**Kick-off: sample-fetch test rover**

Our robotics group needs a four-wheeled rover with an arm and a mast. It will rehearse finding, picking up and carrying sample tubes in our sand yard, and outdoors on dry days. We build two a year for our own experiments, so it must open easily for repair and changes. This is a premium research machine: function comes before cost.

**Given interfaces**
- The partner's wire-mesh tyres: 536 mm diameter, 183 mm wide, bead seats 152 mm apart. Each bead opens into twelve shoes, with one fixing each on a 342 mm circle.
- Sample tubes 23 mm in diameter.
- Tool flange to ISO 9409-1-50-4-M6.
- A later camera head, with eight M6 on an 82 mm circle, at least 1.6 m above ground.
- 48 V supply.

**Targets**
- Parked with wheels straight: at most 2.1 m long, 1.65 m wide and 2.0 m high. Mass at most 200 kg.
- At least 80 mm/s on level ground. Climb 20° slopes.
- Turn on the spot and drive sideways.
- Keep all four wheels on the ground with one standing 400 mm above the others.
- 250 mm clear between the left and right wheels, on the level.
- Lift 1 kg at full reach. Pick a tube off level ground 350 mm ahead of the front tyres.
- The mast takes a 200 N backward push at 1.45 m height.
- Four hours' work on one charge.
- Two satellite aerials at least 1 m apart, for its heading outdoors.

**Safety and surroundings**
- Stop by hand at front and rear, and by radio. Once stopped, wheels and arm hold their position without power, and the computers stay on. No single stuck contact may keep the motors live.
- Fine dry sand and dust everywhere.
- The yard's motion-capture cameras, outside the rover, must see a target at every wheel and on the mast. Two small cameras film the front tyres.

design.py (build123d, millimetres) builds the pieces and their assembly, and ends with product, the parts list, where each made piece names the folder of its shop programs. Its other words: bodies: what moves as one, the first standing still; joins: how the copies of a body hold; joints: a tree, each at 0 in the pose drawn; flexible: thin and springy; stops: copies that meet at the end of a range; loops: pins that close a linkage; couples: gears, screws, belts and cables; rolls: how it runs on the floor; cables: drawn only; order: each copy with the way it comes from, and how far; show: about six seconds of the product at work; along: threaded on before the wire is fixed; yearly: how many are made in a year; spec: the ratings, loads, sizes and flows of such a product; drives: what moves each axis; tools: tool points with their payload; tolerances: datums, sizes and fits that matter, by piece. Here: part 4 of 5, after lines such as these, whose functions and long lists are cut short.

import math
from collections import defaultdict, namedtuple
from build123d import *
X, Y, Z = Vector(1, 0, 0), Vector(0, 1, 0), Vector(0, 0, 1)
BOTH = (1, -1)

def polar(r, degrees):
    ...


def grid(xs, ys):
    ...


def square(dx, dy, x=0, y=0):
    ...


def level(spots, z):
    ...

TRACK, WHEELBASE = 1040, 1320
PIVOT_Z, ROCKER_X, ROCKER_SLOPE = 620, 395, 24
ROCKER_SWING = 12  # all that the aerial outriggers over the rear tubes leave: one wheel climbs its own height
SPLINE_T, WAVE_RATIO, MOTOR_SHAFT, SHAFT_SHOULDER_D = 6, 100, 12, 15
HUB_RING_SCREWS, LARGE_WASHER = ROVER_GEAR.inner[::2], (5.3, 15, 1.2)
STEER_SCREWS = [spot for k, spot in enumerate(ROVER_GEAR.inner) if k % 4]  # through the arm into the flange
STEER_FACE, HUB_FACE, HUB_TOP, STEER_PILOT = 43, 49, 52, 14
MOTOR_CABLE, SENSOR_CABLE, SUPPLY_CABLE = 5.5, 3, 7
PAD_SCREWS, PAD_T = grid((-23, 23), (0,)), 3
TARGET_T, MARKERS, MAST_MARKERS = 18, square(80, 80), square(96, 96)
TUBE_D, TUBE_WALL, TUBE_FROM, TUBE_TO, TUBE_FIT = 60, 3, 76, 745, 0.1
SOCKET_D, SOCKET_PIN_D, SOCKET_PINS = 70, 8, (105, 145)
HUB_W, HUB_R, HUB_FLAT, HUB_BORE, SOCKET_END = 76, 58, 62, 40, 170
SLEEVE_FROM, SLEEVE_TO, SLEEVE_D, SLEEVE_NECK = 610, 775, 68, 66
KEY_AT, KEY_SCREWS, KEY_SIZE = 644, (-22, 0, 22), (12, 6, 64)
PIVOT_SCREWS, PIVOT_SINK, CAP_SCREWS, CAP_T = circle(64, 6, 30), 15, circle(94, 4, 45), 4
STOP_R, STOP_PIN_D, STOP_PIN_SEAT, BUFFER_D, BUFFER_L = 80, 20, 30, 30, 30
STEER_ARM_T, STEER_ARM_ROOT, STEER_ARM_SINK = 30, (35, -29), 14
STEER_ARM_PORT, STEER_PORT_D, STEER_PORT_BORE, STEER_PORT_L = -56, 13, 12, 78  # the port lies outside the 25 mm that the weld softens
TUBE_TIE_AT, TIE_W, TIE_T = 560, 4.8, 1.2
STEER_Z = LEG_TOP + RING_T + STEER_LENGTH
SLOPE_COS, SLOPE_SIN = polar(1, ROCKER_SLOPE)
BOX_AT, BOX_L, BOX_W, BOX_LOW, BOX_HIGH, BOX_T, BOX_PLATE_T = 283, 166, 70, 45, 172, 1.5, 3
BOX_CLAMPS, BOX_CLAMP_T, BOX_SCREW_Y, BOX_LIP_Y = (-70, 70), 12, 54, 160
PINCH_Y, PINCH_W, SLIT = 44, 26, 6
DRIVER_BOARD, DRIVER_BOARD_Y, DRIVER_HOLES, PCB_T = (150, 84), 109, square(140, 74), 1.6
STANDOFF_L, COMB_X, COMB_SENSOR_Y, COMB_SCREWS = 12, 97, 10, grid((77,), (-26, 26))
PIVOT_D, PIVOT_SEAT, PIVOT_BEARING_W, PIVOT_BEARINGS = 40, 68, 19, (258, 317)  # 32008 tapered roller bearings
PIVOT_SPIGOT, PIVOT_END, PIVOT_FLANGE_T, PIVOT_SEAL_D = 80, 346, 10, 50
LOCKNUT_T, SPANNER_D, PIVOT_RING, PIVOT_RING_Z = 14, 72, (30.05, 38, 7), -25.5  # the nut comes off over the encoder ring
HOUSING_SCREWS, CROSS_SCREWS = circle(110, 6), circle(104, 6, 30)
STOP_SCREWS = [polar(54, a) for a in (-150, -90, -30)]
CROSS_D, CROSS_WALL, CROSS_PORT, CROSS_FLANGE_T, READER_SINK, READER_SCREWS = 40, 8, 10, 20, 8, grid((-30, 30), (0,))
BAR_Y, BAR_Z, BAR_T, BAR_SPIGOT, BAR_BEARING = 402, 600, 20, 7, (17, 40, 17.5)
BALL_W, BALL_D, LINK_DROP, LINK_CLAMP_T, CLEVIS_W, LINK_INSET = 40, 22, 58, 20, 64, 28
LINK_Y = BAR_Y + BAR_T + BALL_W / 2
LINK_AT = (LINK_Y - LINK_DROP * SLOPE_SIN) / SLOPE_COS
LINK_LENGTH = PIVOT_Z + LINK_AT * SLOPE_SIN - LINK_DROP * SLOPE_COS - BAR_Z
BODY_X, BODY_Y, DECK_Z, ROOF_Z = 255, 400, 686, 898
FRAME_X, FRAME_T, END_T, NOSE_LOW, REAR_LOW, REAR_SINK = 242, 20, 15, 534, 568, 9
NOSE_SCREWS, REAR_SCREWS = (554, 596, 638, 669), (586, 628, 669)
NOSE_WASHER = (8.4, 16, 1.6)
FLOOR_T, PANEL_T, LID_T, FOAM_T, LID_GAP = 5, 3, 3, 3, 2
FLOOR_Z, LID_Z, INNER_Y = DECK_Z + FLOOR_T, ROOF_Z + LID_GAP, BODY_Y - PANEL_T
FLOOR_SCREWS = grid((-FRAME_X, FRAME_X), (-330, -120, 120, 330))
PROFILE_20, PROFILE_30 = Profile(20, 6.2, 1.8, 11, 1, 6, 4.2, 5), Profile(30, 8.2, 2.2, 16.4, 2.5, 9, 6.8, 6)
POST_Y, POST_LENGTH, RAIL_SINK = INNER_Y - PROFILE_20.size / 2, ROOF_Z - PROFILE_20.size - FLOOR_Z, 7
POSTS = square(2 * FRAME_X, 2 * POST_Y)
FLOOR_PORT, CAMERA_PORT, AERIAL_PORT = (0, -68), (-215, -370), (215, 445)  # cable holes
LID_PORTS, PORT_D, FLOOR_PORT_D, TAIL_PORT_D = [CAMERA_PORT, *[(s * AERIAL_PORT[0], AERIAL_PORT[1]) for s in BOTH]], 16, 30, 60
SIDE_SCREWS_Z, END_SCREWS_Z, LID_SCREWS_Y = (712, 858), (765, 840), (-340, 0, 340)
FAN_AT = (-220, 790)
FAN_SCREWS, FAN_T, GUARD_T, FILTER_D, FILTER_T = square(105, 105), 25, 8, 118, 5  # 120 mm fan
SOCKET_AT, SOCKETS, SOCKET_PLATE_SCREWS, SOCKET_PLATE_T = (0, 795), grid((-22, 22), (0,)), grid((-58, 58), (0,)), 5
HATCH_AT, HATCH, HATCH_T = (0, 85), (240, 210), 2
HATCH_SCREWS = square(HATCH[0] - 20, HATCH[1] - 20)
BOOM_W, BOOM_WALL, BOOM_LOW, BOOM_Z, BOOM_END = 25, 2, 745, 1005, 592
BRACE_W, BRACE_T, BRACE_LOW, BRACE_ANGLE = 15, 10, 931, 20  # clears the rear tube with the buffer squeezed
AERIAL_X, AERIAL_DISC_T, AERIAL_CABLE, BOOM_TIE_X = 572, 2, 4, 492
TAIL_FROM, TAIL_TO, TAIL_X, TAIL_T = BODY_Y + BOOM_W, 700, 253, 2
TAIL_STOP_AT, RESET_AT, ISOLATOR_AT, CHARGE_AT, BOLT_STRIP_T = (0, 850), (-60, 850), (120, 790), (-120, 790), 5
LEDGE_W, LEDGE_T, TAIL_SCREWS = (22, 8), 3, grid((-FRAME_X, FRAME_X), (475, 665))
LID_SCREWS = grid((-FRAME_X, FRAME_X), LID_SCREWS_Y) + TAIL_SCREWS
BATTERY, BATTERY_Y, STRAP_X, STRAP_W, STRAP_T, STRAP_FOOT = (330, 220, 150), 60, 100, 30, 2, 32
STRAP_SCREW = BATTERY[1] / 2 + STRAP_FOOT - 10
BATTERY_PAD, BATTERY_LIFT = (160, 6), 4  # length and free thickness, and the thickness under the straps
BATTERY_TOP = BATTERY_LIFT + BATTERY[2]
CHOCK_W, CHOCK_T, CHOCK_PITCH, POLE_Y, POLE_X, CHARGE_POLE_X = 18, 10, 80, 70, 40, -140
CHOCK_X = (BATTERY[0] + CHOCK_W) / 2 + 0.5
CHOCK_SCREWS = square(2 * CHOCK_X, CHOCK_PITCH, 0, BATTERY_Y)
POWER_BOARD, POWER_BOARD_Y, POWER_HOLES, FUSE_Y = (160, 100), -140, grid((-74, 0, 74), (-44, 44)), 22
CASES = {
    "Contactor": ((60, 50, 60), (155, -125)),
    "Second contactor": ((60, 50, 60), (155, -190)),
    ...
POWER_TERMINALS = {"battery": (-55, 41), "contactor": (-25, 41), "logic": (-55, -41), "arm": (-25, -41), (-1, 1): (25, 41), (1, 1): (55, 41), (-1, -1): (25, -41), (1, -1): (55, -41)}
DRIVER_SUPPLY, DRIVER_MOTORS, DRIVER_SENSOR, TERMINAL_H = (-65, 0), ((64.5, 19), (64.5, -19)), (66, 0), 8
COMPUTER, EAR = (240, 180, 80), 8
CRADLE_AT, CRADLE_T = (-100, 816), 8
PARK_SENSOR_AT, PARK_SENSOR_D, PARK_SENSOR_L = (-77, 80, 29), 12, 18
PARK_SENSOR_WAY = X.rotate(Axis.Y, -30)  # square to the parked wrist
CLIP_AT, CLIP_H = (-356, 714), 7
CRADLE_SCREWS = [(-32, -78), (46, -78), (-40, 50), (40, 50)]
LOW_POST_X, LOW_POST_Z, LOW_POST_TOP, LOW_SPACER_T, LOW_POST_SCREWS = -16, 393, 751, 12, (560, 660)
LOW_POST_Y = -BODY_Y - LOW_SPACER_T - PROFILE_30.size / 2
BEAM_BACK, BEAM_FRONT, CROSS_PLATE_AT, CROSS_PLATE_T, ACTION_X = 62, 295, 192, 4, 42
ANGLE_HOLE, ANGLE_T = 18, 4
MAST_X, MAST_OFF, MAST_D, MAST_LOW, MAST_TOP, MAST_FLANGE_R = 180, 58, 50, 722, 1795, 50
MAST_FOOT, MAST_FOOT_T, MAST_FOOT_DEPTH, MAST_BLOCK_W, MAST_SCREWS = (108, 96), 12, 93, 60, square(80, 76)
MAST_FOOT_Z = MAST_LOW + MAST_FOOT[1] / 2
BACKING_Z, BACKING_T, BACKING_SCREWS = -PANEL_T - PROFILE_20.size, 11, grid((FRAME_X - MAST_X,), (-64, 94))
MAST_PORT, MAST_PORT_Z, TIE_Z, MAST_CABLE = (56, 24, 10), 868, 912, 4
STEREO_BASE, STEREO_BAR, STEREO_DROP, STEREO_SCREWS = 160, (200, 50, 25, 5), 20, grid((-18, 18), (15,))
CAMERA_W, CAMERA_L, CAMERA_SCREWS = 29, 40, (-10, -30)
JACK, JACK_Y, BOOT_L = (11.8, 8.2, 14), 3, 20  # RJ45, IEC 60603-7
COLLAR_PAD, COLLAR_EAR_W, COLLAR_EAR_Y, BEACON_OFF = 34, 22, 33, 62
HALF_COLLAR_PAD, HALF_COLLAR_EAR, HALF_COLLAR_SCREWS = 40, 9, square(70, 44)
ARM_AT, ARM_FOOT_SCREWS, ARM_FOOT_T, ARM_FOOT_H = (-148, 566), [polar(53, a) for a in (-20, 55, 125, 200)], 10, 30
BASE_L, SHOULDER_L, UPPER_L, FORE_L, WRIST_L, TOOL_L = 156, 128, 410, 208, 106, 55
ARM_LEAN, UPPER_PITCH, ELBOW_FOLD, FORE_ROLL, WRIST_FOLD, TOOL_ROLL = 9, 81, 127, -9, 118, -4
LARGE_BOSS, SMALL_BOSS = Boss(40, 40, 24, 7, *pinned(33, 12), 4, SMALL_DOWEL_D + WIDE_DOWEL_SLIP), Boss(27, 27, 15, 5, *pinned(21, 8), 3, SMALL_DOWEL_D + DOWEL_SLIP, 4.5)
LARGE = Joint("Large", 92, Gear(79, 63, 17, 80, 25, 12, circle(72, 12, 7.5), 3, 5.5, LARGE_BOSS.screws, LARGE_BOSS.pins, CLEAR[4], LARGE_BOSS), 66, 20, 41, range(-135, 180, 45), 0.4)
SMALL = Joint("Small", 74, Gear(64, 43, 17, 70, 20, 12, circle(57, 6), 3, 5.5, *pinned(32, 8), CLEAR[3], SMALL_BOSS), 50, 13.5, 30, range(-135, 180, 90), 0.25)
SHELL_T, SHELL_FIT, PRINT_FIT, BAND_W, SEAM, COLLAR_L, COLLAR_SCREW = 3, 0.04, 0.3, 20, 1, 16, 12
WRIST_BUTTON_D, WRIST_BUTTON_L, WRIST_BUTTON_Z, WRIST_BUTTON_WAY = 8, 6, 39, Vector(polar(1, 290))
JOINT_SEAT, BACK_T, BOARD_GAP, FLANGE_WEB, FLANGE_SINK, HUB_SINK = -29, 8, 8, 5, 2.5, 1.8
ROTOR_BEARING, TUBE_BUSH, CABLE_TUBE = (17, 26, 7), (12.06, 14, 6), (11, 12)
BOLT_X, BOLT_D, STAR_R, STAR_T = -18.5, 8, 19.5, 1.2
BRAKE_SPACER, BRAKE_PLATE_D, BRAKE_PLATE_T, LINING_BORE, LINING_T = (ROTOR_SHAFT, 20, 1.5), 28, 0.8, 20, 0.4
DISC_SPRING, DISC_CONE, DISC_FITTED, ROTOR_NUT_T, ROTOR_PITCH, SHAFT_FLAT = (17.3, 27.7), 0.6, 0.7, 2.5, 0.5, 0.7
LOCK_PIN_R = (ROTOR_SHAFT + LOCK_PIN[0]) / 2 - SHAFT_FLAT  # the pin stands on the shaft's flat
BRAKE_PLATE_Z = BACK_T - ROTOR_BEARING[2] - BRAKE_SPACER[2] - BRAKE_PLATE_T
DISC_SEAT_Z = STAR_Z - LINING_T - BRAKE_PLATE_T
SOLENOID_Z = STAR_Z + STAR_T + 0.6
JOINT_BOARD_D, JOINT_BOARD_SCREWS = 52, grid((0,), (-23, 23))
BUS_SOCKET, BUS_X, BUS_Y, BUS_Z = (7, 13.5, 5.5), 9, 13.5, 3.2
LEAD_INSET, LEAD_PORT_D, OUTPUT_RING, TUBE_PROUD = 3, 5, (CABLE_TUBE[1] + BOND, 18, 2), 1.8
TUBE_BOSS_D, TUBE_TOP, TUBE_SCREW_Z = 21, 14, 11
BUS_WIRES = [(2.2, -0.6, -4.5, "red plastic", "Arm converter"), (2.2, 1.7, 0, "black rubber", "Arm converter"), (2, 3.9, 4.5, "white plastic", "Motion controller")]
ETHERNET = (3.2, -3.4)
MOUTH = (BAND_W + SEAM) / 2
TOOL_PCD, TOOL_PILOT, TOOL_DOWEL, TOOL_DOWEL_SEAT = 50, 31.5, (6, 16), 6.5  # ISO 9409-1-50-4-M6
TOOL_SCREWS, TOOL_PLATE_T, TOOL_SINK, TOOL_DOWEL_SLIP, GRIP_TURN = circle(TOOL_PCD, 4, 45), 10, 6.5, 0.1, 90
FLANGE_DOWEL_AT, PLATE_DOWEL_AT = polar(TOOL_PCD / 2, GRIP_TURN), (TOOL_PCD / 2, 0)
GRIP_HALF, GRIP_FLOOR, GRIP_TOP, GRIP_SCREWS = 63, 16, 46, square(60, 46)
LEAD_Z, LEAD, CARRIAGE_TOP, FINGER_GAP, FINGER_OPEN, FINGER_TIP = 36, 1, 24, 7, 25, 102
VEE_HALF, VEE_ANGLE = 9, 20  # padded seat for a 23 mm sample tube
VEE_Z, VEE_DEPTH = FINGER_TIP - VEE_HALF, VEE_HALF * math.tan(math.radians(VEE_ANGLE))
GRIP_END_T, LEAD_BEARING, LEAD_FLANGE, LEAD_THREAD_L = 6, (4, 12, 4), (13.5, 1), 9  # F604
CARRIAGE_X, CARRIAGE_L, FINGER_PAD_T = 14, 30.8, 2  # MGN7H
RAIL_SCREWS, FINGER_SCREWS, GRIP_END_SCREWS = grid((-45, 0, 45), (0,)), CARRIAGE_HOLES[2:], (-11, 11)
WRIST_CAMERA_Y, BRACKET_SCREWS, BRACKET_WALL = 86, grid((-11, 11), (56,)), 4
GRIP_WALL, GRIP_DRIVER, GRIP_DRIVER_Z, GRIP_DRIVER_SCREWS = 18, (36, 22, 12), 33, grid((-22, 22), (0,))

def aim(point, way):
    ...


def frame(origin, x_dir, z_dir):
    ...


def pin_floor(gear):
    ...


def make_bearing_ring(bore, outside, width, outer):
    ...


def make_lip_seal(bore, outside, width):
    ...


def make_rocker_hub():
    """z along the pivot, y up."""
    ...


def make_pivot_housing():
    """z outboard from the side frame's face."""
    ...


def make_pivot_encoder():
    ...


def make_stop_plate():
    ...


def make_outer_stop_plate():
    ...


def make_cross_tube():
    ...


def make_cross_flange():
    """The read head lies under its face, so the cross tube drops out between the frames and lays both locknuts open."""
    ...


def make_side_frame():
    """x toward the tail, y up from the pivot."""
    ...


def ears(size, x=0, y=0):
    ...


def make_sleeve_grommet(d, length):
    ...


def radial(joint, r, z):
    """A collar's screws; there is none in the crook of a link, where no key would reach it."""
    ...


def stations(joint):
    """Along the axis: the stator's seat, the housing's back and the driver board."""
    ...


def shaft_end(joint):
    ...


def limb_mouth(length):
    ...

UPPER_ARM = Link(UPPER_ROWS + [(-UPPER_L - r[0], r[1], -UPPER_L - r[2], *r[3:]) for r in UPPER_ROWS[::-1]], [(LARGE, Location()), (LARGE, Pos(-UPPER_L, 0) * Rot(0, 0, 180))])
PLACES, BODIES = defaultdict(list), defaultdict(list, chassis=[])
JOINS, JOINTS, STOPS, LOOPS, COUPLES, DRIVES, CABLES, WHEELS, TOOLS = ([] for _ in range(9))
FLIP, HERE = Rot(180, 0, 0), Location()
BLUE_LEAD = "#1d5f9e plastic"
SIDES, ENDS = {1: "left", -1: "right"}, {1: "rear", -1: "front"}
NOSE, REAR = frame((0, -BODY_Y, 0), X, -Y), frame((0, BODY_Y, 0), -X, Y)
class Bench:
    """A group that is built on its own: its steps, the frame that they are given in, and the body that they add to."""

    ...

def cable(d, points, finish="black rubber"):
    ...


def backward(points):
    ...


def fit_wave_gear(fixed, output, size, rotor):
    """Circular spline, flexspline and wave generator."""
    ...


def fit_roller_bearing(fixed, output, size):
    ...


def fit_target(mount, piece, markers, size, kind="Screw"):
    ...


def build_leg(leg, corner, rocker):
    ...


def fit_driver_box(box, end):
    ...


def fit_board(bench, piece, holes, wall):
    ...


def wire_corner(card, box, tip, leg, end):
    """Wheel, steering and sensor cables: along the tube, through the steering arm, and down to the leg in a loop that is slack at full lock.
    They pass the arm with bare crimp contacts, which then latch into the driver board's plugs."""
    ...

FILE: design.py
def build_rocker(rocker, side):
    middle = rocker.at(frame((0, 0, 0), Y, X))
    hub = middle.put("Rocker hub")
    tubes = {end: rocker.at(frame((0, 0, 0), X * -end, (0, end * SLOPE_COS, SLOPE_SIN))) for end in BOTH}
    sockets = {end: tube.put("Tube socket", Pos(0, 0, HUB_FLAT), weld=hub) for end, tube in tubes.items()}  # TIG, like all welds here
    middle.put("Pivot shaft", Pos(0, 0, -HUB_W / 2), way=-Z)
    middle.screws("M8x70", level(PIVOT_SCREWS, HUB_W / 2 - PIVOT_SINK))
    middle.put("Pivot cap", Pos(0, 0, HUB_W / 2))
    middle.screws("M4x12", level(CAP_SCREWS, HUB_W / 2 + CAP_T))
    stop = middle.aside(f"{rocker.body} stop", Pos(0, -STOP_R, -HUB_W / 2))
    stop.put("Stop pin", glue=hub)
    buffer = stop.put("Stop buffer", Pos(0, 0, -BUFFER_L - 0.5), travel=70)
    middle.fit(stop, -Z)
    for end, tube in tubes.items():
        corner = f"{ENDS[end * side]} {SIDES[side]}"
        pipe = tube.put("Rocker tube", Pos(0, 0, TUBE_FROM), travel=110, glue=sockets[end])
        tube.put("Dowel 8x70", *[aim((0, -SOCKET_D / 2, z), Y) for z in SOCKET_PINS], way=-Y, travel=80, press=sockets[end])
        clamps = [("Box clamp", BOX_AT + z, -PINCH_Y) for z in BOX_CLAMPS] + [("Link clamp", LINK_AT, PINCH_Y)] * (end == side)
        for piece, z, y in clamps:
            tube.put(piece, Pos(0, 0, z), travel=TUBE_TO + 20 - z, clamp=pipe)
            tube.screws("M5x25", [(PINCH_W / 2, y, z)], X)
        tip = rocker.aside(f"{corner} tip", Pos(TRACK / 2 - ROCKER_X, end * WHEELBASE / 2, -PIVOT_Z))
        along = tip.at(tip.place.inverse() * tube.place)
        sleeve = along.put("End sleeve", Pos(0, 0, SLEEVE_FROM), glue=pipe)
        along.put("Sleeve key", Pos(0, -(SLEEVE_NECK + KEY_SIZE[1]) / 2, KEY_AT), way=-Y, weld=sleeve)
        arm = tip.put("Steering arm" if end > 0 else "Mirrored steering arm", Pos(0, 0, STEER_Z + STEER_FACE), way=X, weld=sleeve)
        tip.put("Steering arm grommet", aim((STEER_ARM_PORT, -STEER_PORT_L / 2, STEER_Z + STEER_FACE + STEER_ARM_T / 2), Y), way=Y, travel=80, press=arm)
        tube.fit(tip, travel=150)
        tube.screws("M5x16", [(0, -SLEEVE_NECK / 2 - KEY_SIZE[1], KEY_AT + z) for z in KEY_SCREWS], -Y)
        box = rocker.at(Rot(end * ROCKER_SLOPE, 0, 0) * Pos(0, end * BOX_AT))
        card = fit_driver_box(box, end)
        leg = tip.aside(f"{corner} leg", body=f"{corner} steering")
        build_leg(leg, corner, rocker.body)
        rocker.fit(leg, -Z)
        rocker.at(rocker.place.inverse() * tip.place).screws("M5x30", level(STEER_SCREWS, STEER_Z + STEER_FACE + STEER_ARM_T - STEER_ARM_SINK))
        wire_corner(card, box, tip, leg, end)
        tube.tie("Tube tie", Pos(0, 0, TUBE_TIE_AT) * Rot(0, 0, 90 * end), pipe)
        plug = (BODY_X + SOCKET_PLATE_T + 26 - ROCKER_X, end * SOCKETS[1][0], SOCKET_AT[1] - PIVOT_Z, X)
        cable(SUPPLY_CABLE, rocker.at(body="chassis").via(plug) + rocker.via((-30, end * 20, 135, -Z), (-18, end * 48, 108, Y * end))
              + card.via((-COMB_X - 6, 0, TERMINAL_H, X), (*DRIVER_SUPPLY, TERMINAL_H, X)))
    return buffer


def build_side(bench, side):
    name = f"{SIDES[side]} rocker"
    bench.put("Side frame", frame((side * FRAME_X - FRAME_T / 2, 0, PIVOT_Z), Y, X))
    outboard = bench.at(Pos(0, 0, PIVOT_Z) * Rot(0, 0, 90 - 90 * side))
    pivot, face = outboard.at(frame((0, 0, 0), Y, X)), FRAME_X + FRAME_T / 2
    housing = pivot.put("Pivot housing", Pos(0, 0, face))
    pivot.flange_screws("M6x25", HOUSING_SCREWS, face + PIVOT_FLANGE_T)
    for z, way in zip(PIVOT_BEARINGS, (-Z, Z)):
        cup, _ = pivot.unit({"Pivot bearing cup": None, "Pivot bearing cone": name}, Pos(0, 0, z), way)
        JOINS.append([cup, housing, "press"])
    pivot.put("Pivot seal", Pos(0, 0, PIVOT_END - 8), press=housing)
    horns = pivot.put("Stop plate", Pos(0, 0, PIVOT_END - 2 * PIVOT_FLANGE_T), way=-Y)
    pivot.put("Outer stop plate", Pos(0, 0, PIVOT_END))
    pivot.screws("M6x30", level(STOP_SCREWS, PIVOT_END - 2 * PIVOT_FLANGE_T), -Z)
    rocker = outboard.aside(name + " with legs", Pos(ROCKER_X, 0, 0), name)
    buffer = build_rocker(rocker, side)
    outboard.fit(rocker, X, 130)
    shaft = pivot.at(Pos(0, 0, PIVOT_BEARINGS[0]), name)
    shaft.put("Locknut", way=-Z)
    shaft.put("Pivot encoder ring", Pos(0, 0, PIVOT_RING_Z), way=-Z, glue=f"Pivot shaft-{len(PLACES['Pivot shaft'])}")
    bench.at(Pos(side * ROCKER_X, 0, PIVOT_Z)).joint(name, "chassis", way=X, range=[-ROCKER_SWING, ROCKER_SWING], holds_by="load")
    STOPS.extend({"joint": name, "at": s * ROCKER_SWING, "between": [buffer, horns]} for s in BOTH)


def fit_differential(bench):
    centre, reach = bench.at(REAR * Pos(0, BAR_Z)), BAR_Y + BAR_T - BODY_Y
    centre.put("Bar pin")
    bar = centre.aside("bar with bearing", Pos(0, 0, reach) * FLIP, "differential")
    beam = bar.put("Differential bar")
    JOINS.append([bar.unit({"Bar bearing outer ring": None, "Bar bearing inner ring": "chassis"}, way=-Z)[0], beam, "glue"])
    centre.fit(bar)
    centre.put("Bar washer", Pos(0, 0, reach))
    centre.screws("M8x50", [(0, 0, reach + 2)])
    centre.put("Lock nut M8", aim((0, 0, -END_T), -Z), way=-Z)
    bar.joint("differential", "chassis")
    for side in BOTH:
        name, rocker = f"{SIDES[side]} link", f"{SIDES[side]} rocker"
        low = bench.at(Pos(side * ROCKER_X, LINK_Y, BAR_Z), "differential")
        high, link = low.at(Pos(0, 0, LINK_LENGTH), rocker), low.aside(name + " rod", body=name)
        link.put("Link rod", Pos(0, 0, LINK_INSET))
        for eye, body in ((link.at(frame((0, 0, 0), Y, -Z)), low.body), (link.at(Pos(0, 0, LINK_LENGTH)), rocker)):
            end = eye.aside(f"{name} end at the {body}")
            end.unit({"Rod end": None, "Rod end ball": body})
            end.put("Jam nut", Pos(0, 0, -LINK_INSET), way=-Z)
            eye.fit(end)
        bench.fit(link, Y)
        low.screws("M8x70", [(0, BAR_Y - LINK_Y, 0)], -Y)
        low.put("Lock nut M8", aim((0, BALL_W / 2, 0), Y), way=Y)
        high.screws("M8x75", [(side * CLEVIS_W / 2, 0, 0)], X * side)
        high.put("Lock nut M8", aim((-side * CLEVIS_W / 2, 0, 0), X * -side), way=X * -side)
        low.joint(name, "differential", "ball")
        LOOPS.append({"between": [name, rocker], "at": high.point(), "axis": [0, 0, 1], "type": "ball"})


def fit_case(bench, piece, size, screw="M4x8"):
    bench.put(piece, travel=120)
    bench.screws(screw, level(ears(size), PAD_T), kind="Button screw")


def build_deck(deck):
    floor = deck.put("Floor", Pos(0, 0, DECK_Z))
    half = PROFILE_20.size / 2
    deck.put("Corner post", *[Pos(p) for p in level(POSTS, FLOOR_Z)])
    deck.screws("M5x16", level(POSTS, DECK_Z), -Z, "Countersunk screw")
    for side_z, end_z, (_, backing_z) in zip(SIDE_SCREWS_Z, END_SCREWS_Z, BACKING_SCREWS):
        nuts = [frame((i * (FRAME_X + half), j * POST_Y, side_z), Y, X * i) for i, j in grid(BOTH, BOTH)] + [frame((i * FRAME_X, -INNER_Y, end_z), X, -Y) for i in BOTH]
        deck.put("Slot nut M5", *nuts, frame((FRAME_X, half - POST_Y, MAST_FOOT_Z + backing_z), X, Y), travel=190)
    backing = deck.at(NOSE * Pos(MAST_X, MAST_FOOT_Z))
    backing.put("Mast backing", way=-Z)
    backing.screws("M5x16", level(BACKING_SCREWS, BACKING_Z - BACKING_T), -Z)
    inside = deck.at(Pos(0, 0, FLOOR_Z))
    inside.put("Floor grommet", Pos(FLOOR_PORT), snap=floor)
    inside.put("Battery chock", *[Pos(s * CHOCK_X, BATTERY_Y) for s in BOTH])
    inside.screws("M5x16", level(CHOCK_SCREWS, CHOCK_T))
    inside.put("Battery pad", *[Pos(s * STRAP_X, BATTERY_Y) for s in BOTH], glue=floor)
    inside.put("Battery", Pos(0, BATTERY_Y, BATTERY_LIFT), travel=220)
    inside.put("Battery strap", *[frame((s * STRAP_X, BATTERY_Y, 0), Y, X) for s in BOTH], travel=220)
    inside.screws("M5x8", level(square(2 * STRAP_X, 2 * STRAP_SCREW, 0, BATTERY_Y), STRAP_T), kind="Button screw")
    for piece, (size, at) in CASES.items():
        fit_case(inside.at(Pos(at)), piece, size)
    return fit_board(deck.at(Pos(0, POWER_BOARD_Y, DECK_Z)), "Power board", POWER_HOLES, floor)


def fit_side_panel(bench, side):
    bench.put("Roof rail", frame((side * FRAME_X, 0, ROOF_Z - PROFILE_20.size / 2), X, -Y))
    for y in LID_SCREWS_Y:
        bench.put("Slot nut M5", Pos(side * FRAME_X, y, ROOF_Z), way=Y, travel=BODY_Y + 10 - y)
    bench.screws("M5x25", [(side * FRAME_X, s * POST_Y, ROOF_Z - RAIL_SINK) for s in BOTH])
    wall = bench.aside(f"{SIDES[side]} wall")
    panel = wall.put("Side panel", frame((side * (BODY_X - PANEL_T / 2) - PANEL_T / 2, 0, 0), Y, X))
    fan, plugs = (wall.at(frame((side * BODY_X, *at), Y * side, X * side)) for at in (FAN_AT, SOCKET_AT))
    plugs.put("Clinch nut M4", *[aim(p, -Z) for p in level(SOCKET_PLATE_SCREWS, -PANEL_T)], way=-Z, press=panel)
    fan.put("Fan", Pos(0, 0, -PANEL_T) * (HERE if side > 0 else FLIP * Pos(0, 0, FAN_T)), way=-Z)  # one blows in, the other out
    fan.put("Fan filter")
    fan.put("Fan guard")
    fan.screws("M4x25", level(FAN_SCREWS, GUARD_T))
    cable(3, bench.via((side * (BODY_X - PANEL_T - FAN_T), FAN_AT[0] + 45, FAN_AT[1] + 48, X * -side)) + to_case("Logic converter", side * 3 - 8))
    plugs.put("Socket plate")
    plugs.screws("M4x10", level(SOCKET_PLATE_SCREWS, SOCKET_PLATE_T), kind="Button screw")
    plugs.put("Panel connector", *[Pos(p) for p in level(SOCKETS, SOCKET_PLATE_T)])
    bench.fit(wall, X * side, 35)
    bench.screws("M5x8", [(side * BODY_X, y, z) for y, z in grid((-POST_Y, POST_Y), SIDE_SCREWS_Z)], X * side, "Button screw")


def fit_tail(bench):
    rear = bench.at(REAR)
    panel = rear.put("Rear panel")
    rear.put("Tail grommet", Pos(0, SOCKET_AT[1]), snap=panel)
    for side in BOTH:
        rig = bench.aside(f"{SIDES[side]} outrigger", Pos(0, BODY_Y + BOOM_W / 2) * Rot(0, 0, 90 - 90 * side))
        post = rig.put("Outrigger post", Pos(FRAME_X, 0, BOOM_LOW))
        boom = rig.put("Outrigger boom", frame((FRAME_X - BOOM_W / 2, 0, BOOM_Z + BOOM_W / 2), Y, X), weld=post)
        brace = rig.put("Outrigger brace", frame((FRAME_X + BOOM_W / 2, side * (BRACE_T - BOOM_W) / 2, BRACE_LOW), X, -Y) * Rot(0, 0, BRACE_ANGLE), way=Y, weld=post)
        JOINS.append([brace, boom, "weld"])
        rig.put("Aerial disc", Pos(AERIAL_X, 0, BOOM_Z + BOOM_W))
        rig.put("Aerial", Pos(AERIAL_X, 0, BOOM_Z + BOOM_W + AERIAL_DISC_T))
        rig.put("Screw M5x12", aim((AERIAL_X, 0, BOOM_Z + BOOM_W - BOOM_WALL), -Z), way=-Z)
        rig.tie("Boom tie", frame((BOOM_TIE_X, 0, BOOM_Z + BOOM_W / 2), Z * -side, X), boom)
        rear.fit(rig)
        way = [(AERIAL_X, TAIL_FROM + 6.5, BOOM_Z + 38, Y), (AERIAL_X - 32, TAIL_FROM + 36, BOOM_Z + 29), *[(x, TAIL_FROM + AERIAL_CABLE / 2, BOOM_Z + BOOM_W / 2, X * -side) for x in (BOOM_TIE_X, 300)],
               (*AERIAL_PORT, 940, -Z), (*AERIAL_PORT, 880, -Z), (40, 540, 820), (11, (TAIL_FROM + TAIL_TO) / 2, FLOOR_Z + COMPUTER[2], -Z)]
        cable(AERIAL_CABLE, bench.via(*[(side * x, *rest) for x, *rest in way]))
    box = bench.aside("tail box")
    tray = box.put("Tail tray", frame((0, 0, 0), Y, X))
    for s in BOTH:
        box.put("Tail side", frame((s * (TAIL_X + TAIL_T / 2) - TAIL_T / 2, 0, 0), Y, X), way=X * s, weld=tray)
    rim = box.aside("tail ledge with nuts", Pos(0, 0, ROOF_Z - LEDGE_T))
    ledge = rim.put("Tail ledge", weld=tray)
    rim.put("Clinch nut M5", *[aim(p, -Z) for p in level(TAIL_SCREWS, 0)], way=-Z, press=ledge)
    box.fit(rim)
    box.put("Tray grommet", aim((0, TAIL_FROM, SOCKET_AT[1]), -Y), way=-Y, snap=tray)
    floor = box.at(Pos(0, (TAIL_FROM + TAIL_TO) / 2, FLOOR_Z))
    fit_case(floor, "Navigation computer", COMPUTER, "M4x12")
    floor.put("Lock nut M4", *[aim(p, -Z) for p in level(ears(COMPUTER), -TAIL_T)], way=-Z)
    for piece, (x, z) in (("Stop button", TAIL_STOP_AT), ("Reset button", RESET_AT), ("Isolator", ISOLATOR_AT), ("Charge socket", CHARGE_AT)):
        box.put(piece, frame((x, TAIL_TO, z), X, Y), way=Y)
        box.put("Switch nut", aim((x, TAIL_TO - TAIL_T, z), -Y), way=-Y, travel=32)
    rear.fit(box)
    outer, inner = BOOM_W + TAIL_T, BACKING_Z - BOLT_STRIP_T
    for s in BOTH:
        past_ledge, from_above = ((Z * out, X * -40 * s, Y * 250) for out in (80, -20))
        rear.slip("Bolt strip", Pos(s * FRAME_X, 0, outer), *past_ledge)
        for z in END_SCREWS_Z:
            rear.slip("Screw M5x70", Pos(s * FRAME_X, z, outer + BOLT_STRIP_T), *past_ledge)
        rear.slip("Bolt strip", Pos(s * FRAME_X, 0, inner), *from_above)
        for z in END_SCREWS_Z:
            rear.slip("Lock nut M5", aim((s * FRAME_X, z, inner), -Z), *from_above)


def fit_collar(mast, pole, z, facing):
    """Clamps a collar to the mast, and gives the bench on its pad."""
    ring = mast.at(Pos(0, 0, z) * Rot(0, 0, facing))
    ring.put("Mast collar", travel=MAST_TOP + 50 - z, clamp=pole)
    ring.screws("M4x30", [(-COLLAR_EAR_W / 2, COLLAR_EAR_Y, 0)], -X)
    ring.put("Lock nut M4", aim((COLLAR_EAR_W / 2, COLLAR_EAR_Y, 0), X), way=X, travel=12)
    return ring.at(frame((0, -COLLAR_PAD, 0), X, -Y))


def fit_split_collar(ring, pole, piece):
    for a in (0, 180):
        ring.at(Rot(0, 0, a)).put(piece, way=-Y, clamp=pole)
    ring.screws("M4x25", [(x, -HALF_COLLAR_EAR, z) for x, z in HALF_COLLAR_SCREWS], -Y)
    ring.put("Lock nut M4", *[aim((x, HALF_COLLAR_EAR, z), Y) for x, z in HALF_COLLAR_SCREWS], way=Y, travel=12)
    return ring.at(frame((0, -HALF_COLLAR_PAD, 0), X, -Y))

def build_mast(mast):
    foot = mast.at(frame((0, MAST_OFF, MAST_FOOT_Z), X, -Y))
    base = foot.put("Mast foot")
    pole = mast.put("Mast", Pos(0, 0, MAST_LOW), travel=120, glue=base)
    mast.put("Mast plug", Pos(0, 0, MAST_LOW), way=-Z, glue=pole)
    fittings = (("Stop box", 1035, 0, (20, -36, 16), 40, "Safety relay"), ("Stop receiver", 1090, 80, (0, -14, 45), 34, "Safety relay"), ("Beacon", 1114, 216, (0, -65, BEACON_OFF), -19, "Safety relay"),
                ("Work lamp", 1265, 10, (0, -34, 2), -40, "Logic converter"), ("Router", 1325, 185, (0, -190, 25), 4, "Network switch"), ("Radio", 1514, 195, (0, -95, 26), -48, "Network switch"))
    pads = [fit_collar(mast, pole, z, facing) for _, z, facing, *_ in fittings]
    for k, (pad, (piece, z, _, plug, beside, goal)) in reversed(list(enumerate(zip(pads, fittings)))):
        pad.unit(dict.fromkeys([piece] + ["Beacon lens"] * (piece == "Beacon")))
        pad.screws("2.9x9.5", level(PAD_SCREWS, PAD_T), kind="Tapping screw")
        if piece == "Stop box":
            pad.put("Stop button", Pos(0, 0, 42))
        port = beside * 0.45
        turn = [(beside, -30, z + plug[1] - 28)] * (piece == "Work lamp") + [(-28, 49, z + plug[1] - 16, (-4, -3, 0)), (beside, 34, z + plug[1] - 38, -Z)] * (piece == "Radio")
        down = turn + [(beside, 24 if abs(beside) > 20 else 52, h, -Z) for h in [z + plug[1] - 60] + [TIE_Z + 70] * (k > 0)]
        down.append((*polar((MAST_D + MAST_CABLE) / 2, 90 - 1.45 * beside), TIE_Z, -Z))
        cable(MAST_CABLE, pad.via((*plug, -Y)) + mast.via(*down, *[(port, MAST_OFF + y, MAST_PORT_Z, Y) for y in (-8, 40)]) + to_case(goal, 4 * k - 10), "white plastic" if k in (1, 4, 5) else "black rubber")
    mast.tie("Cable tie", Pos(0, 0, TIE_Z), pole)
    fit_split_collar(mast.at(Pos(0, 0, 1725) * Rot(0, 0, 8)), pole, "Target collar")
    fit_target(fit_split_collar(mast.at(Pos(0, 0, 1645) * Rot(0, 0, 8)), pole, "Green target collar"), "Mast target", MAST_MARKERS, "3.9x16", "Tapping screw")
    mast.put("Mast flange", Pos(0, 0, MAST_TOP), glue=pole)


def fit_nose(bench):
    nose = bench.at(NOSE)
    wall = nose.aside("front wall")
    panel = wall.put("Front panel")
    wall.at(Pos(CRADLE_AT)).put("Clinch nut M5", *[aim(p, -Z) for p in level(CRADLE_SCREWS, -PANEL_T)], way=-Z, press=panel)
    wall.put("Mast grommet", Pos(MAST_X, MAST_PORT_Z), snap=panel)
    nose.fit(wall)
    nose.screws("M5x8", level(grid((-FRAME_X, FRAME_X), END_SCREWS_Z), 0), kind="Button screw")
    cradle = nose.at(Pos(CRADLE_AT))
    pocket = cradle.put("Cradle")
    cradle.put("Large washer", *[Pos(p) for p in level(CRADLE_SCREWS, CRADLE_T)])
    cradle.screws("M5x16", level(CRADLE_SCREWS, CRADLE_T + LARGE_WASHER[2]))
    sensor = cradle.at(aim(PARK_SENSOR_AT, -PARK_SENSOR_WAY))
    sensor.put("Park sensor", way=-Z, travel=30, glue=pocket)
    clip = bench.at(frame((-BODY_X, *CLIP_AT), -Y, -X))
    clip.put("Cable clip", travel=15, glue="Side panel-2")
    cable(4, sensor.via((0, 0, PARK_SENSOR_L, Z)) + bench.via((-207, -413, 870, -Z), (-214, -434, 770), (-262, -408, 696, (-0.4, 1, -0.5))) + clip.via(*[(0, y, CLIP_H, Y) for y in (-6, 6)])
          + bench.via((-266, CAMERA_PORT[1], 890, Z), (-240, CAMERA_PORT[1], 930, X), (*CAMERA_PORT, 890, -Z)) + to_case("Motion controller", -13), BLUE_LEAD)

    foot, mast = nose.at(Pos(MAST_X, MAST_FOOT_Z)), bench.aside("mast", Pos(MAST_X, -BODY_Y - MAST_OFF))
    build_mast(mast)
    foot.fit(mast)
    foot.screws("M8x30", level(MAST_SCREWS, MAST_FOOT_T))
    bar = foot.aside("stereo pair", Pos(0, -STEREO_DROP, MAST_FOOT_DEPTH))
    bar.put("Stereo bar")
    for s in BOTH:
        eye = bar.at(Pos(s * STEREO_BASE / 2, STEREO_BAR[3] + CAMERA_W / 2, STEREO_BAR[1]))
        camera = eye.put("Camera")
        eye.screws("M3x10", [(0, -CAMERA_W / 2 - STEREO_BAR[3], z) for z in CAMERA_SCREWS], -Y)
        eye.put("Lens")
        eye.put("Camera plug", way=-Z, travel=20, snap=camera)
        cable(4, eye.via((0, JACK_Y, -CAMERA_L - BOOT_L, -Z), (-s * 8, 28, -88, Y)) + nose.via((MAST_X + s * 42, 868, 34), (MAST_X + s * 18, 875, 0, -Z), (MAST_X + s * 18, 875, -40, -Z))
              + to_case("Network switch", s * 2 - 8), "white plastic")
    foot.fit(bar)
    foot.screws("M5x12", [(x, y - STEREO_DROP, MAST_FOOT_DEPTH + STEREO_BAR[3]) for x, y in STEREO_SCREWS])

    half = PROFILE_30.size / 2
    low = bench.aside("low camera frame", Pos(LOW_POST_X, LOW_POST_Y, LOW_POST_Z))
    low.put("Camera post")
    low.put("Camera beam", frame((0, 0, -half), X, -Y), way=-Z)
    low.screws("M8x40", [(0, 0, PROFILE_30.depth + 1 - PROFILE_30.size)], -Z)
    for y in (half + ANGLE_HOLE, CROSS_PLATE_AT - ANGLE_HOLE, CROSS_PLATE_AT + ANGLE_HOLE):
        low.put("Slot nut M6", Pos(0, -y), way=-Y, travel=BEAM_FRONT)
    for way, z in ((-Y, ANGLE_HOLE), *[(Y, z - LOW_POST_Z) for z in LOW_POST_SCREWS]):
        low.put("Slot nut M6", frame(way * half + Z * z, X, way), travel=LOW_POST_TOP - LOW_POST_Z)
    low.put("Corner angle", Pos(0, -half) * Rot(0, 0, 180), way=-Y)
    low.screws("M6x12", [(0, -half - ANGLE_HOLE, ANGLE_T)])
    low.screws("M6x12", [(0, -half - ANGLE_T, ANGLE_HOLE)], -Y)
    plate = low.at(Pos(0, -CROSS_PLATE_AT))
    plate.put("Camera plate")
    plate.screws("M6x12", level(grid((0,), (-ANGLE_HOLE, ANGLE_HOLE)), CROSS_PLATE_T))
    plate.put("Action camera", *[Rot(0, 0, a) * Pos(ACTION_X, 0) for a in (0, 180)], way=-Z)
    plate.screws("M5x12", level(grid((-ACTION_X, ACTION_X), (0,)), CROSS_PLATE_T))
    for s in BOTH:  # USB leads, under the body and up through the floor
        cable(3, plate.via((s * ACTION_X, 36, -45, Y), (s * 19, 115, -half, Y)) + low.via((s * 19, -25, -half, Y), (s * 19, 8, 25, Z), (s * 19, 8, 95, Z), (s * 19, 60, 128, Y))
              + CHASSIS.via((s * 9, -110, 640, Y), (s * 9, FLOOR_PORT[1], DECK_Z - 5, Z), (s * 9, FLOOR_PORT[1], 770, Z)) + to_case("Logic converter", s * 2 + 1))
    nose.put("Post spacer", Pos(LOW_POST_X, 0))
    nose.fit(low)
    for z in LOW_POST_SCREWS:
        nose.slip("Screw M6x35", aim((LOW_POST_X, z, -END_T), -Z), Z * -80, Y * -300)


def close_collar(mouth, joint):
    for point, way in radial(joint, joint.d / 2 - 0.2, COLLAR_SCREW):
        mouth.put("Countersunk screw M3x8", aim(point, way), way=way, travel=22)


def build_arm_joint(fixed, output, joint, name, housing):
    size, gear, rotor, (seat, back, card) = joint.name, joint.gear, f"{name} rotor", stations(joint)
    shaft, tube, rating = ("Large rotor shaft", "Large cable tube", (56, 110, 50)) if joint is LARGE else ("Rotor shaft", "Cable tube", (13, 34, 60))
    housing, spinning, lead_x = fixed.put(housing), fixed.at(body=rotor), joint.stator / 2 - LEAD_INSET
    outer, inner = fixed.unit({"Rotor bearing outer ring": None, "Rotor bearing inner ring": rotor}, Pos(0, 0, seat - ROTOR_BEARING[2]))
    stator, magnets = fixed.unit({f"{size} stator": None, f"{size} rotor": rotor}, Pos(0, 0, seat))
    shaft = spinning.put(shaft, travel=70, glue=magnets)
    spinning.put("Tube bush", Pos(0, 0, shaft_end(joint)), way=-Z, press=shaft)
    fixed.put("Lead grommet", Pos(lead_x, 0, back), way=-Z, press=housing)
    brake = spinning.at(Pos(0, 0, back))
    brake.put("Brake spacer", Pos(0, 0, BRAKE_PLATE_Z + BRAKE_PLATE_T), way=-Z)
    brake.put("Brake plate", Pos(0, 0, BRAKE_PLATE_Z), way=-Z)
    solenoid, _ = fixed.unit({"Brake solenoid": None, "Brake star": rotor}, Pos(0, 0, back), -Z)
    brake.put("Brake plate", Pos(0, 0, DISC_SEAT_Z), way=-Z)
    brake.put(f"{size} brake spring", Pos(0, 0, DISC_SEAT_Z - DISC_FITTED), way=-Z)
    nut = spinning.put("Rotor encoder ring", Pos(0, 0, shaft_end(joint)), way=-Z)
    spinning.put("Lock pin", Pos(LOCK_PIN_R, 0, shaft_end(joint)), way=-Z, glue=nut)
    fixed.put(f"{size} joint driver", Pos(0, 0, card), way=-Z)
    fixed.screws("M3x16", level(JOINT_BOARD_SCREWS, card - PCB_T), -Z)
    seats = [bench.at(Pos(0, 0, JOINT_SEAT)) for bench in (fixed, output)]
    spline, cup, wave = fit_wave_gear(*seats, size, rotor)
    if gear.boss.hub:
        seats[1].put("Dowel 3x8", *[Pos(p) for p in level(gear.boss.pins, pin_floor(gear))])
        seats[1].put("Flexspline hub")
        seats[1].screws("M3x8", level(gear.boss.screws, gear.length - HUB_SINK), kind="Button screw")
    seats[0].put(f"{size} joint spacer")
    fit_roller_bearing(*seats, size)
    fixed.screws("M3x30", level(gear.outer, -gear.sink))
    lid = output.aside(f"{name} flange with seal")
    flange = lid.put(f"{size} joint flange")
    lid.put(f"{size} joint seal", way=-Z, press=flange)
    lid.put("Dowel 3x24", *[Pos(p) for p in level(gear.dowels, -gear.width - SMALL_BOSS.hub)], press=flange)
    output.fit(lid)
    output.screws(*(("M3x20", level(gear.inner, SEAM + FLANGE_WEB - FLANGE_SINK)) if gear.boss.hub else ("M4x25", level(gear.inner, SEAM + FLANGE_WEB))))
    liner = output.aside(f"{name} tube with ring", Pos(0, 0, card - TUBE_PROUD))  # keeps the loom off the spinning shaft, and draws out backward
    liner.put("Output encoder ring", way=-Z, glue=liner.put(tube))
    output.fit(liner, -Z, 100)
    output.put("Set screw M3x4", aim((-CABLE_TUBE[1] / 2 - 4, 0, TUBE_SCREW_Z), -X), way=-X, travel=joint.d / 2)
    fixed.joint(rotor, fixed.body)
    cable(3, fixed.via((lead_x, 0, seat, -Z), (lead_x, 0, back, -Z), (min(lead_x, JOINT_BOARD_D / 2 + 1.5), 0, card)))
    cable(1.2, fixed.via(*[(BOLT_X - 3, 0, z) for z in (back + SOLENOID_Z, card)]))
    JOINS.extend([a, b, "glue"] for a, b in ((outer, housing), (stator, housing), (solenoid, housing), (inner, shaft), (wave, shaft)))
    COUPLES.append({"follows": rotor, "drive": name, "ratio": -WAVE_RATIO, "between": [wave, cup], "unit": True})
    DRIVES.append({"joint": name, "by": [stator, magnets], "brake": True, **dict(zip(("rated", "peak", "speed"), rating))})


def fit_arm_joint(mouth, joint, name, angle, swing, reverse=False):
    """Sets a joint into a link's mouth, and gives the next link's mouth. Reversed, its motor lies in the next link."""
    beyond = mouth.at(Pos(0, 0, -BAND_W - SEAM) * FLIP * Rot(0, 0, angle), name)
    motor_side, flange_side = (beyond, mouth) if reverse else (mouth, beyond)
    fixed = motor_side.aside(f"{name} joint", Pos(0, 0, -BAND_W) * FLIP)
    output = Bench(fixed.name, flange_side.place * Pos(0, 0, -SEAM), flange_side.body, fixed.steps)
    build_arm_joint(fixed, output, joint, name, "Tool joint housing" if reverse else f"{joint.name} joint housing")
    mouth.fit(fixed, -Z)
    close_collar(mouth, joint)
    beyond.joint(name, mouth.body, range=swing)
    return beyond


def fit_shell(mouth, joint, piece, length=None):
    """Slides a link on by its barrel, or by the end of its limb."""
    place = limb_mouth(length).inverse() if length else HERE
    name = mouth.put(piece, place, travel=50)
    close_collar(mouth, joint)
    return mouth.at(place), name


def build_arm(base):
    base.put("Arm foot")
    tube, shell = fit_shell(base.at(Pos(0, 0, ARM_FOOT_H)), LARGE, "Base shell")
    tube.put("Base cover", travel=120, glue=shell)
    first = base.at(Pos(0, 0, BASE_L - BAND_W) * FLIP)
    shoulder, _ = fit_shell(fit_arm_joint(first, LARGE, "arm turn", 180 - ARM_LEAN, [-170, 170]), LARGE, "Shoulder shell", SHOULDER_L - SEAM)
    lower, _ = fit_shell(fit_arm_joint(shoulder, LARGE, "shoulder", 180 - UPPER_PITCH, [UPPER_PITCH - 128, UPPER_PITCH + 128]), LARGE, "Upper arm shell")
    upper = lower.at(UPPER_ARM.collars[1][1])
    fore, _ = fit_shell(fit_arm_joint(upper, LARGE, "elbow", 180 + ELBOW_FOLD, [-147 - ELBOW_FOLD, 147 - ELBOW_FOLD]), LARGE, "Forearm shell")
    fourth = fore.at(limb_mouth(FORE_L - BAND_W))
    wrist, _ = fit_shell(fit_arm_joint(fourth, SMALL, "forearm roll", FORE_ROLL, [-180, 180]), SMALL, "Wrist shell", WRIST_L - SEAM)
    hand, _ = fit_shell(fit_arm_joint(wrist, SMALL, "wrist", 180 + WRIST_FOLD, [-120 - WRIST_FOLD, 120 - WRIST_FOLD]), SMALL, "Wrist shell")
    tool, cuff = fit_shell(fit_arm_joint(hand.at(limb_mouth(WRIST_L - SEAM)), SMALL, "tool roll", TOOL_ROLL, [-180, 180], True), SMALL, "Tool housing")
    button = tool.at(aim(WRIST_BUTTON_WAY * SMALL.d / 2 + Z * WRIST_BUTTON_Z, WRIST_BUTTON_WAY))
    button.put("Wrist button", travel=12, glue=cuff)
    for aside in (Z.cross(WRIST_BUTTON_WAY) * s + Z * WRIST_BUTTON_Z for s in BOTH):
        cable(1.2, tool.via(*[tuple(WRIST_BUTTON_WAY * r + aside) for r in (SMALL.d / 2 - WRIST_BUTTON_L, JOINT_BOARD_D / 2)]))
    gripper = tool.at(Pos(0, 0, TOOL_L) * Rot(0, 0, GRIP_TURN))
    fit_gripper(gripper)
    wire_arm(base, first, shoulder, lower, upper, fore, fourth, wrist, hand, tool, gripper)


def wire_arm(base, first, shoulder, lower, upper, fore, fourth, wrist, hand, tool, gripper):
    """The bus runs from each driver through its joint to the next driver; the camera's Ethernet runs past them all in one length."""
    large, small = (PCB_T + BUS_Z - stations(joint)[2] - BAND_W for joint in (LARGE, SMALL))
    boards, out = [(first, large), (shoulder, large), (upper, large), (fourth, small), (wrist, small)], -BAND_W - TUBE_TOP
    links = [  # the way through the link before each joint: x, z, heading
        [(base, 0, -40, Z), (base, 0, 20, Z)],
        [(shoulder, -92, -MOUTH + 4), (shoulder, -65, 25), (shoulder, -42, large - 5)],
        [(lower, -25, 40), (lower, -70, 38), (lower, -150, 33, -X), (upper, -150, 33, X), (upper, -55, large - 1)],
        [(fore, -25, 38), (fore, -60, 34), (fore, -95, 20), (fore, -125, 6)],
        [(wrist, -76, -MOUTH + 5), (wrist, -55, 22), (wrist, -35, small - 5)],
        [(hand, -22, 36, -X), (hand, -55, 22), (hand, -76, -MOUTH + 5), (tool, 0, out, Z)],
    ]
    lay = lambda y, way: [bench.via((x, y, *rest))[0] for bench, x, *rest in way]
    feed = lambda y, source: backward(CHASSIS.via((y, -115, 645, Y), *[(y, FLOOR_PORT[1] - 5, z, Z) for z in (DECK_Z - 5, 770)]) + to_case(source, y))
    outlet = lambda y: gripper.via((y, 2, -1, Z), (y, -10, 6.5, -Y), (y, -42, 6.5, -Y))
    for d, y, pin, colour, source in BUS_WIRES:
        inlet = lambda mouth, z: mouth.via(*[(x, pin - BUS_Y, z, X) for x in (0, BUS_X)])
        onward = lambda mouth, z: mouth.via(*[(x, pin + BUS_Y, z, -X) for x in (BUS_X, -7)], (-14, (pin + BUS_Y + y) / 2, z + 1, -Y), (-7, y, z + 3, X), (0, y, z - 4, -Z))
        start = feed(y, source)
        for (mouth, z), link in zip(boards, links):
            turn = mouth.via((-10, pin - BUS_Y, z + 10, -Z)) * (mouth in (first, fourth))
            cable(d, start + lay(y, link) + turn + inlet(mouth, z), colour)
            start = onward(mouth, z) + mouth.via((0, y, out, -Z))
        cable(d, start + lay(y, links[-1]) + backward(onward(tool, small)), colour)
        cable(d, backward(inlet(tool, small)) + tool.via((-11, (pin - BUS_Y + y) / 2, small + 5, Y + Z))
              + outlet(y) + gripper.via((y, -55, 20, Z), *[(y, v, GRIP_DRIVER_Z, Y) for v in (-42, -GRIP_WALL - GRIP_DRIVER[2])]), colour)
    d, y = ETHERNET
    way = []
    for (mouth, z), link in zip(boards, links):
        way += [*link, *[(mouth, -10, z + 3.5, X)] * (mouth not in (first, fourth)), (mouth, 0, z - 6.5, -Z), (mouth, 0, out, -Z)]
    cable(d, feed(y, "Network switch") + lay(y, [*way, *links[-1], (tool, 0, small + 5, Z)]) + outlet(y)
          + gripper.via((-32, -50, -10, -X), (-50, 10, -26, Y), (-28, 64, -72), (0, WRIST_CAMERA_Y - JACK_Y, 2 - CAMERA_L - BOOT_L, Z)), BLUE_LEAD)
    side = -GRIP_WALL - GRIP_DRIVER[2] + 3
    cable(3.5, gripper.via((GRIP_DRIVER[0] / 2, side, LEAD_Z + 4, X), (GRIP_HALF + 40, side, LEAD_Z, X), (GRIP_HALF + 54, side / 2, LEAD_Z, Y), (GRIP_HALF + 40, 0, LEAD_Z, -X)))


def fit_gripper(bench):
    bench.put("Dowel 6x16", Pos(*PLATE_DOWEL_AT, -TOOL_DOWEL_SEAT), travel=20)
    plate = bench.put("Tool plate")
    bench.screws("M6x10", level(TOOL_SCREWS, TOOL_PLATE_T - TOOL_SINK))
    eye = bench.aside("wrist camera")
    eye.put("Camera bracket")
    lens = eye.at(Pos(0, WRIST_CAMERA_Y, 2) * Rot(0, 0, 180))
    camera = lens.put("Camera")
    lens.screws("M3x10", [(0, -CAMERA_W / 2 - BRACKET_WALL, z) for z in CAMERA_SCREWS], -Y)
    lens.put("Lens")
    lens.put("Camera plug", way=-Z, travel=20, snap=camera)
    bench.fit(eye, Y)
    bench.screws("2.9x9.5", level(BRACKET_SCREWS, PAD_T), kind="Tapping screw")
    bench.put("Gripper body")
    bench.screws("M4x16", level(GRIP_SCREWS, GRIP_FLOOR))
    wall = bench.at(frame((0, -GRIP_WALL, GRIP_DRIVER_Z), X, -Y))
    wall.put("Gripper driver")
    wall.screws("M3x8", level(GRIP_DRIVER_SCREWS, PAD_T))
    fingers = [bench.at(Rot(0, 0, a) * Pos(FINGER_GAP + FINGER_PAD_T, 0), name) for a, name in ((0, "grip"), (180, "second finger"))]
    bench.step([bench.copy("Finger rail", Pos(0, 0, GRIP_FLOOR)), *[finger.copy("Finger carriage", Pos(0, 0, GRIP_FLOOR)) for finger in fingers]], Z, 40)
    bench.screws("M2x8", level(RAIL_SCREWS, GRIP_FLOOR + 2.5))
    jaws = []
    for finger in fingers:
        jaw = finger.aside(f"{finger.body} with pads")
        jaws.append(jaw.put("Finger"))
        jaw.put("Finger pad", frame((0, 0, 0), -Y, -X), way=-X, glue=jaws[-1])
        along, across = polar(1, VEE_ANGLE)
        jaw.put("Seat pad", *[frame((VEE_DEPTH, 0, VEE_Z), (-across, 0, s * along), (-along, 0, -s * across)) for s in BOTH], way=-X, glue=jaws[-1])
        finger.fit(jaw)
        finger.screws("M2x6", level(FINGER_SCREWS, CARRIAGE_TOP + 4))
        finger.at(Pos(0, 0, CARRIAGE_TOP)).joint(finger.body, bench.body, "slide", X, range=[-FINGER_GAP, FINGER_OPEN - FINGER_GAP])
    drive = bench.at(frame((GRIP_HALF, 0, LEAD_Z), -Z, X))
    for x, way in ((GRIP_END_T - GRIP_HALF, X), (-GRIP_HALF, -X)):
        bench.unit({"Lead bearing outer ring": None, "Lead bearing inner ring": "lead screw"}, aim((x, 0, LEAD_Z), way), way, 12)
    nuts = [finger.copy("Lead nut", aim((0, 0, LEAD_Z), X)) for finger in fingers]
    screw, *_ = drive.step([drive.copy("Lead screw", body="lead screw"), *nuts], Z, 120)
    motor, shaft = drive.unit({"Gripper motor": None, "Gripper motor shaft": "lead screw"}, travel=20)
    drive.screws("M3x8", level(grid((0,), GRIP_END_SCREWS), PAD_T))
    bench.at(body="lead screw").put("Lock nut M4", aim((-GRIP_HALF - LEAD_FLANGE[1], 0, LEAD_Z), -X), way=-X, travel=12)
    drive.joint("lead screw", bench.body)
    marker = bench.at(frame((-GRIP_HALF, 0, 0), -Y, -X))
    marker.put("Marker plate")
    marker.screws("M3x8", level(grid(GRIP_END_SCREWS, (LEAD_Z,)), 2))
    JOINS.extend([nut, jaw, "glue"] for nut, jaw in zip(nuts, jaws))
    COUPLES.append({"follows": "lead screw", "drive": "grip", "ratio": -360 / LEAD, "between": [screw, nuts[0]], "unit": True})
    COUPLES.append({"follows": "second finger", "drive": "lead screw", "ratio": -LEAD / 360, "between": [nuts[1], screw], "unit": True})
    DRIVES.append({"joint": "grip", "by": [motor, shaft], "rated": 40, "peak": 80, "speed": 10})
    TOOLS.append({"on": plate, "at": bench.point((0, 0, VEE_Z)), "payload_kg": 1})  # 2 kg with the gripper


CHASSIS = Bench("rover")


def to_case(piece, shift):
    """The end of a cable, from above into a unit's socket."""
    size, (x, y) = CASES[piece]
    return CHASSIS.via(*[(x + shift, -60, 882, Y), (x + shift, 170, 882, Y)] * (y > BATTERY_Y), (x + shift, y, FLOOR_Z + size[2] + 25, -Z), (x + shift, y, FLOOR_Z + size[2], -Z))


def wire_body(card):
    def socket(piece, shift, way):
        size, (x, y) = CASES[piece]
        return CHASSIS.via((x + shift, y + 4, FLOOR_Z + size[2], way))

    def arch(d, start, end, finish="black rubber"):
        a, b = start[-1][1], end[0][1]
        cable(d, start + CHASSIS.via(((a.X + b.X) / 2, (a.Y + b.Y) / 2, max(a.Z, b.Z) + 40)) + end, finish)

    terminal = lambda key, way, shift=0: card.via((POWER_TERMINALS[key][0] + shift, POWER_TERMINALS[key][1], TERMINAL_H, way))
    hatch = lambda x, way: CHASSIS.via(*[(x, y, SOCKET_AT[1], way) for y in sorted((INNER_Y - 10, TAIL_FROM + 10), reverse=way.Y < 0)])
    pole = lambda s: CHASSIS.via((s * POLE_X, BATTERY_Y + POLE_Y, FLOOR_Z + BATTERY_TOP + 8, Y * s))
    over = lambda x: CHASSIS.via((x, 170, 872, -Y), (x, -45, 872, -Y))
    cable(6, pole(1) + CHASSIS.via((40, 190, 860)) + hatch(18, Y) + CHASSIS.via((ISOLATOR_AT[0] + 5, TAIL_TO - 30, ISOLATOR_AT[1], Y)), "red plastic")
    cable(6, CHASSIS.via((ISOLATOR_AT[0] - 5, TAIL_TO - 30, ISOLATOR_AT[1], -Y)) + hatch(9, -Y) + over(9) + terminal("battery", -Z, -2.5), "red plastic")
    cable(6, pole(-1) + CHASSIS.via((-40, -45, 866, -Y)) + terminal("battery", -Z, 2.5))
    cable(6, CHASSIS.via((CHARGE_POLE_X, BATTERY_Y + POLE_Y, FLOOR_Z + BATTERY_TOP + 8, Y)) + hatch(-23, Y) + CHASSIS.via((CHARGE_AT[0], TAIL_TO - 30, CHARGE_AT[1], Y)))
    arch(6, terminal("contactor", Z, -3.6), socket("Contactor", -10, -Z), "red plastic")
    arch(6, socket("Contactor", -3, Z), socket("Second contactor", -3, -Z), "red plastic")
    arch(6, socket("Second contactor", -10, Z), terminal("contactor", -Z, 3.6), "red plastic")
    for pole_shift, shift in ((-3, 3), (-10, 9)):  # across the second contactor alone
        arch(3, socket("Second contactor", pole_shift, Z), socket("Precharge relay", shift, -Z), "red plastic")
    arch(6, terminal("arm", Z), socket("Arm converter", 8, -Z))
    arch(6, terminal("logic", Z), socket("Logic converter", -8, -Z))
    for shift, goal in ((12, "Contactor"), (9, "Second contactor"), (-12, "Precharge relay")):
        arch(4, socket("Safety relay", shift, Z), socket(goal, math.copysign(8, shift), -Z))
    cable(4, socket("Safety relay", -8, Z) + to_case("Motion controller", 13))
    arch(4, socket("Logic converter", -2, Z), socket("Safety relay", 5, -Z))
    arch(4, socket("Inertial unit", 0, Z), socket("Motion controller", 10, -Z))
    arch(4, socket("Motion controller", 5, Z), socket("Network switch", -10, -Z))
    for (x, z), shift in ((TAIL_STOP_AT, 0), (RESET_AT, -4)):
        cable(4, CHASSIS.via((x, TAIL_TO - 30, z, -Y)) + hatch(shift, -Y) + over(shift - 10) + socket("Safety relay", shift, -Z))
    computer = lambda x: CHASSIS.via((x, (TAIL_FROM + TAIL_TO) / 2 - 25, 800, Y), (x, (TAIL_FROM + TAIL_TO) / 2, FLOOR_Z + COMPUTER[2], -Z))
    cable(4, socket("Network switch", -4, Z) + hatch(-8, Y) + computer(3))
    cable(4, socket("Logic converter", 4, Z) + CHASSIS.via((70, -60, 872, Y), (70, 170, 872, Y)) + hatch(-16, Y) + computer(-3))
    for shift, goal in ((8, "Motion controller"), (12, "Network switch")):
        cable(4, socket("Logic converter", shift, Z) + to_case(goal, shift))
    for side, end in grid(BOTH, BOTH):
        plug = CHASSIS.via((side * (BODY_X + SOCKET_PLATE_T - 14), end * SOCKETS[1][0], SOCKET_AT[1], X * -side))
        cable(6, plug + CHASSIS.via((side * (200 - 10 * end), -55, 815, -Y), (side * 110, -95 + 10 * end, 815)) + terminal((side, end), -Z))
        cable(3, plug + CHASSIS.via((side * (215 + 5 * end), 80, 790, Y), (side * (215 + 5 * end), 190, 790, Y)) + socket("Motion controller", 3 * side + 1.5 * end - 6, -Z))
    for side in BOTH:
        cable(3, CHASSIS.via((side * (FRAME_X - FRAME_T / 2 - READER_SINK), 0, PIVOT_Z + 8, X * -side), (side * 16, 3, PIVOT_Z, X * -side), *[(side * 1.8, y, PIVOT_Z, -Y) for y in (-10, -24)],
                             (side * 4, -61, DECK_Z, Z), (side * 4, -61, 850, Z), (side * 4 - 70, 0, 876, Y), (side * 4 - 70, 170, 876, Y)) + socket("Motion controller", side, -Z))

def build_rover(rover):
    axis = rover.at(frame((0, 0, PIVOT_Z), Y, X))
    tube = axis.put("Cross tube")
    flanges = [axis.at(Rot(0, 90 - 90 * s, 0) * Pos(0, 0, FRAME_X - FRAME_T / 2)) for s in BOTH]
    for flange in flanges:
        flange.put("Cross flange", Pos(0, 0, -CROSS_FLANGE_T), weld=tube)
    axis.put("Cross tube grommet", aim((CROSS_WALL - CROSS_D / 2 + 1, 0, 0), -X), way=-X, press=tube)
    for side, flange in zip(BOTH, flanges):
        flange.put("Pivot encoder", Pos(0, 0, -READER_SINK))
        flange.screws("M3x8", level(READER_SCREWS, PAD_T - READER_SINK))
        half = rover.aside(f"{SIDES[side]} side")
        build_side(half, side)
        flange.fit(half)
        flange.screws("M6x35", level(CROSS_SCREWS, -CROSS_FLANGE_T), -Z)
    nose, rear, spots = rover.at(NOSE), rover.at(REAR), grid((-FRAME_X, FRAME_X), NOSE_SCREWS)
    nose.put("Nose plate")
    nose.put("Washer M8", *[Pos(p) for p in spots], travel=10)
    nose.screws("M8x30", level(spots, NOSE_WASHER[2]))
    rear.put("Rear plate")
    rear.screws("M8x20", level(grid((-FRAME_X, FRAME_X), REAR_SCREWS), -REAR_SINK))
    fit_differential(rover)
    deck = rover.aside("deck")
    wire_body(build_deck(deck))
    rover.fit(deck, travel=400)
    rover.screws("M5x16", level(FLOOR_SCREWS, FLOOR_Z))
    for side in BOTH:
        fit_side_panel(rover, side)
    fit_tail(rover)
    fit_nose(rover)
    rover.put("Lid seal", *[Pos(s * FRAME_X, 0, ROOF_Z) for s in BOTH])
    rover.put("Tail seal", Pos(0, 0, ROOF_Z))
    lid = rover.at(Pos(0, 0, LID_Z))
    lid.put("Lid spacer", *[Pos(p) for p in level(LID_SCREWS, -LID_GAP)])
    top = lid.aside("lid with nuts")
    sheet = top.put("Lid")
    top.at(Pos(HATCH_AT)).put("Clinch nut M4", *[aim(p, -Z) for p in level(HATCH_SCREWS, 0)], way=-Z, press=sheet)
    lid.lead_in(lid.take(top), Z * 135, Y * 1200)
    lid.screws("M5x10", level(LID_SCREWS, LID_T), kind="Button screw")
    lid.put("Lid grommet", *[Pos(p) for p in level(LID_PORTS, LID_T)], travel=10, snap=sheet)
    seat = rover.at(NOSE * Pos(ARM_AT))
    build_arm(arm := seat.aside("arm"))
    seat.fit(arm, travel=150)
    seat.screws("M6x25", level(ARM_FOOT_SCREWS, -END_T), -Z)
    hatch = lid.at(Pos(*HATCH_AT, LID_T))
    hatch.put("Hatch")
    hatch.screws("M4x8", level(HATCH_SCREWS, HATCH_T), kind="Button screw")


build_rover(CHASSIS)


def copies(name, piece):
    return [place * piece for place in PLACES[name]]


if __name__ == "__main__":
    assembly = Compound(children=[
        *copies("Cross tube", make_cross_tube()),  # Cross tube
        *copies("Cross flange", make_cross_flange()),  # Cross flange
        *copies("Cross tube grommet", make_sleeve_grommet(CROSS_PORT, CROSS_WALL + 2)),  # Cross tube grommet
        *copies("Pivot encoder", make_pivot_encoder()),  # Pivot encoder
        *copies("Side frame", make_side_frame()),  # Side frame
        *copies("Pivot housing", make_pivot_housing()),  # Pivot housing
        *copies("Pivot bearing cup", make_bearing_ring(PIVOT_D, PIVOT_SEAT, PIVOT_BEARING_W, True)),  # Pivot bearing cup
        *copies("Pivot bearing cone", make_bearing_ring(PIVOT_D, PIVOT_SEAT, PIVOT_BEARING_W, False)),  # Pivot bearing cone
        *copies("Pivot seal", make_lip_seal(PIVOT_SEAL_D, PIVOT_SEAT, 8)),  # Pivot seal
        *copies("Stop plate", make_stop_plate()),  # Stop plate
        *copies("Outer stop plate", make_outer_stop_plate()),  # Outer stop plate
        *copies("Rocker hub", make_rocker_hub()),  # Rocker hub
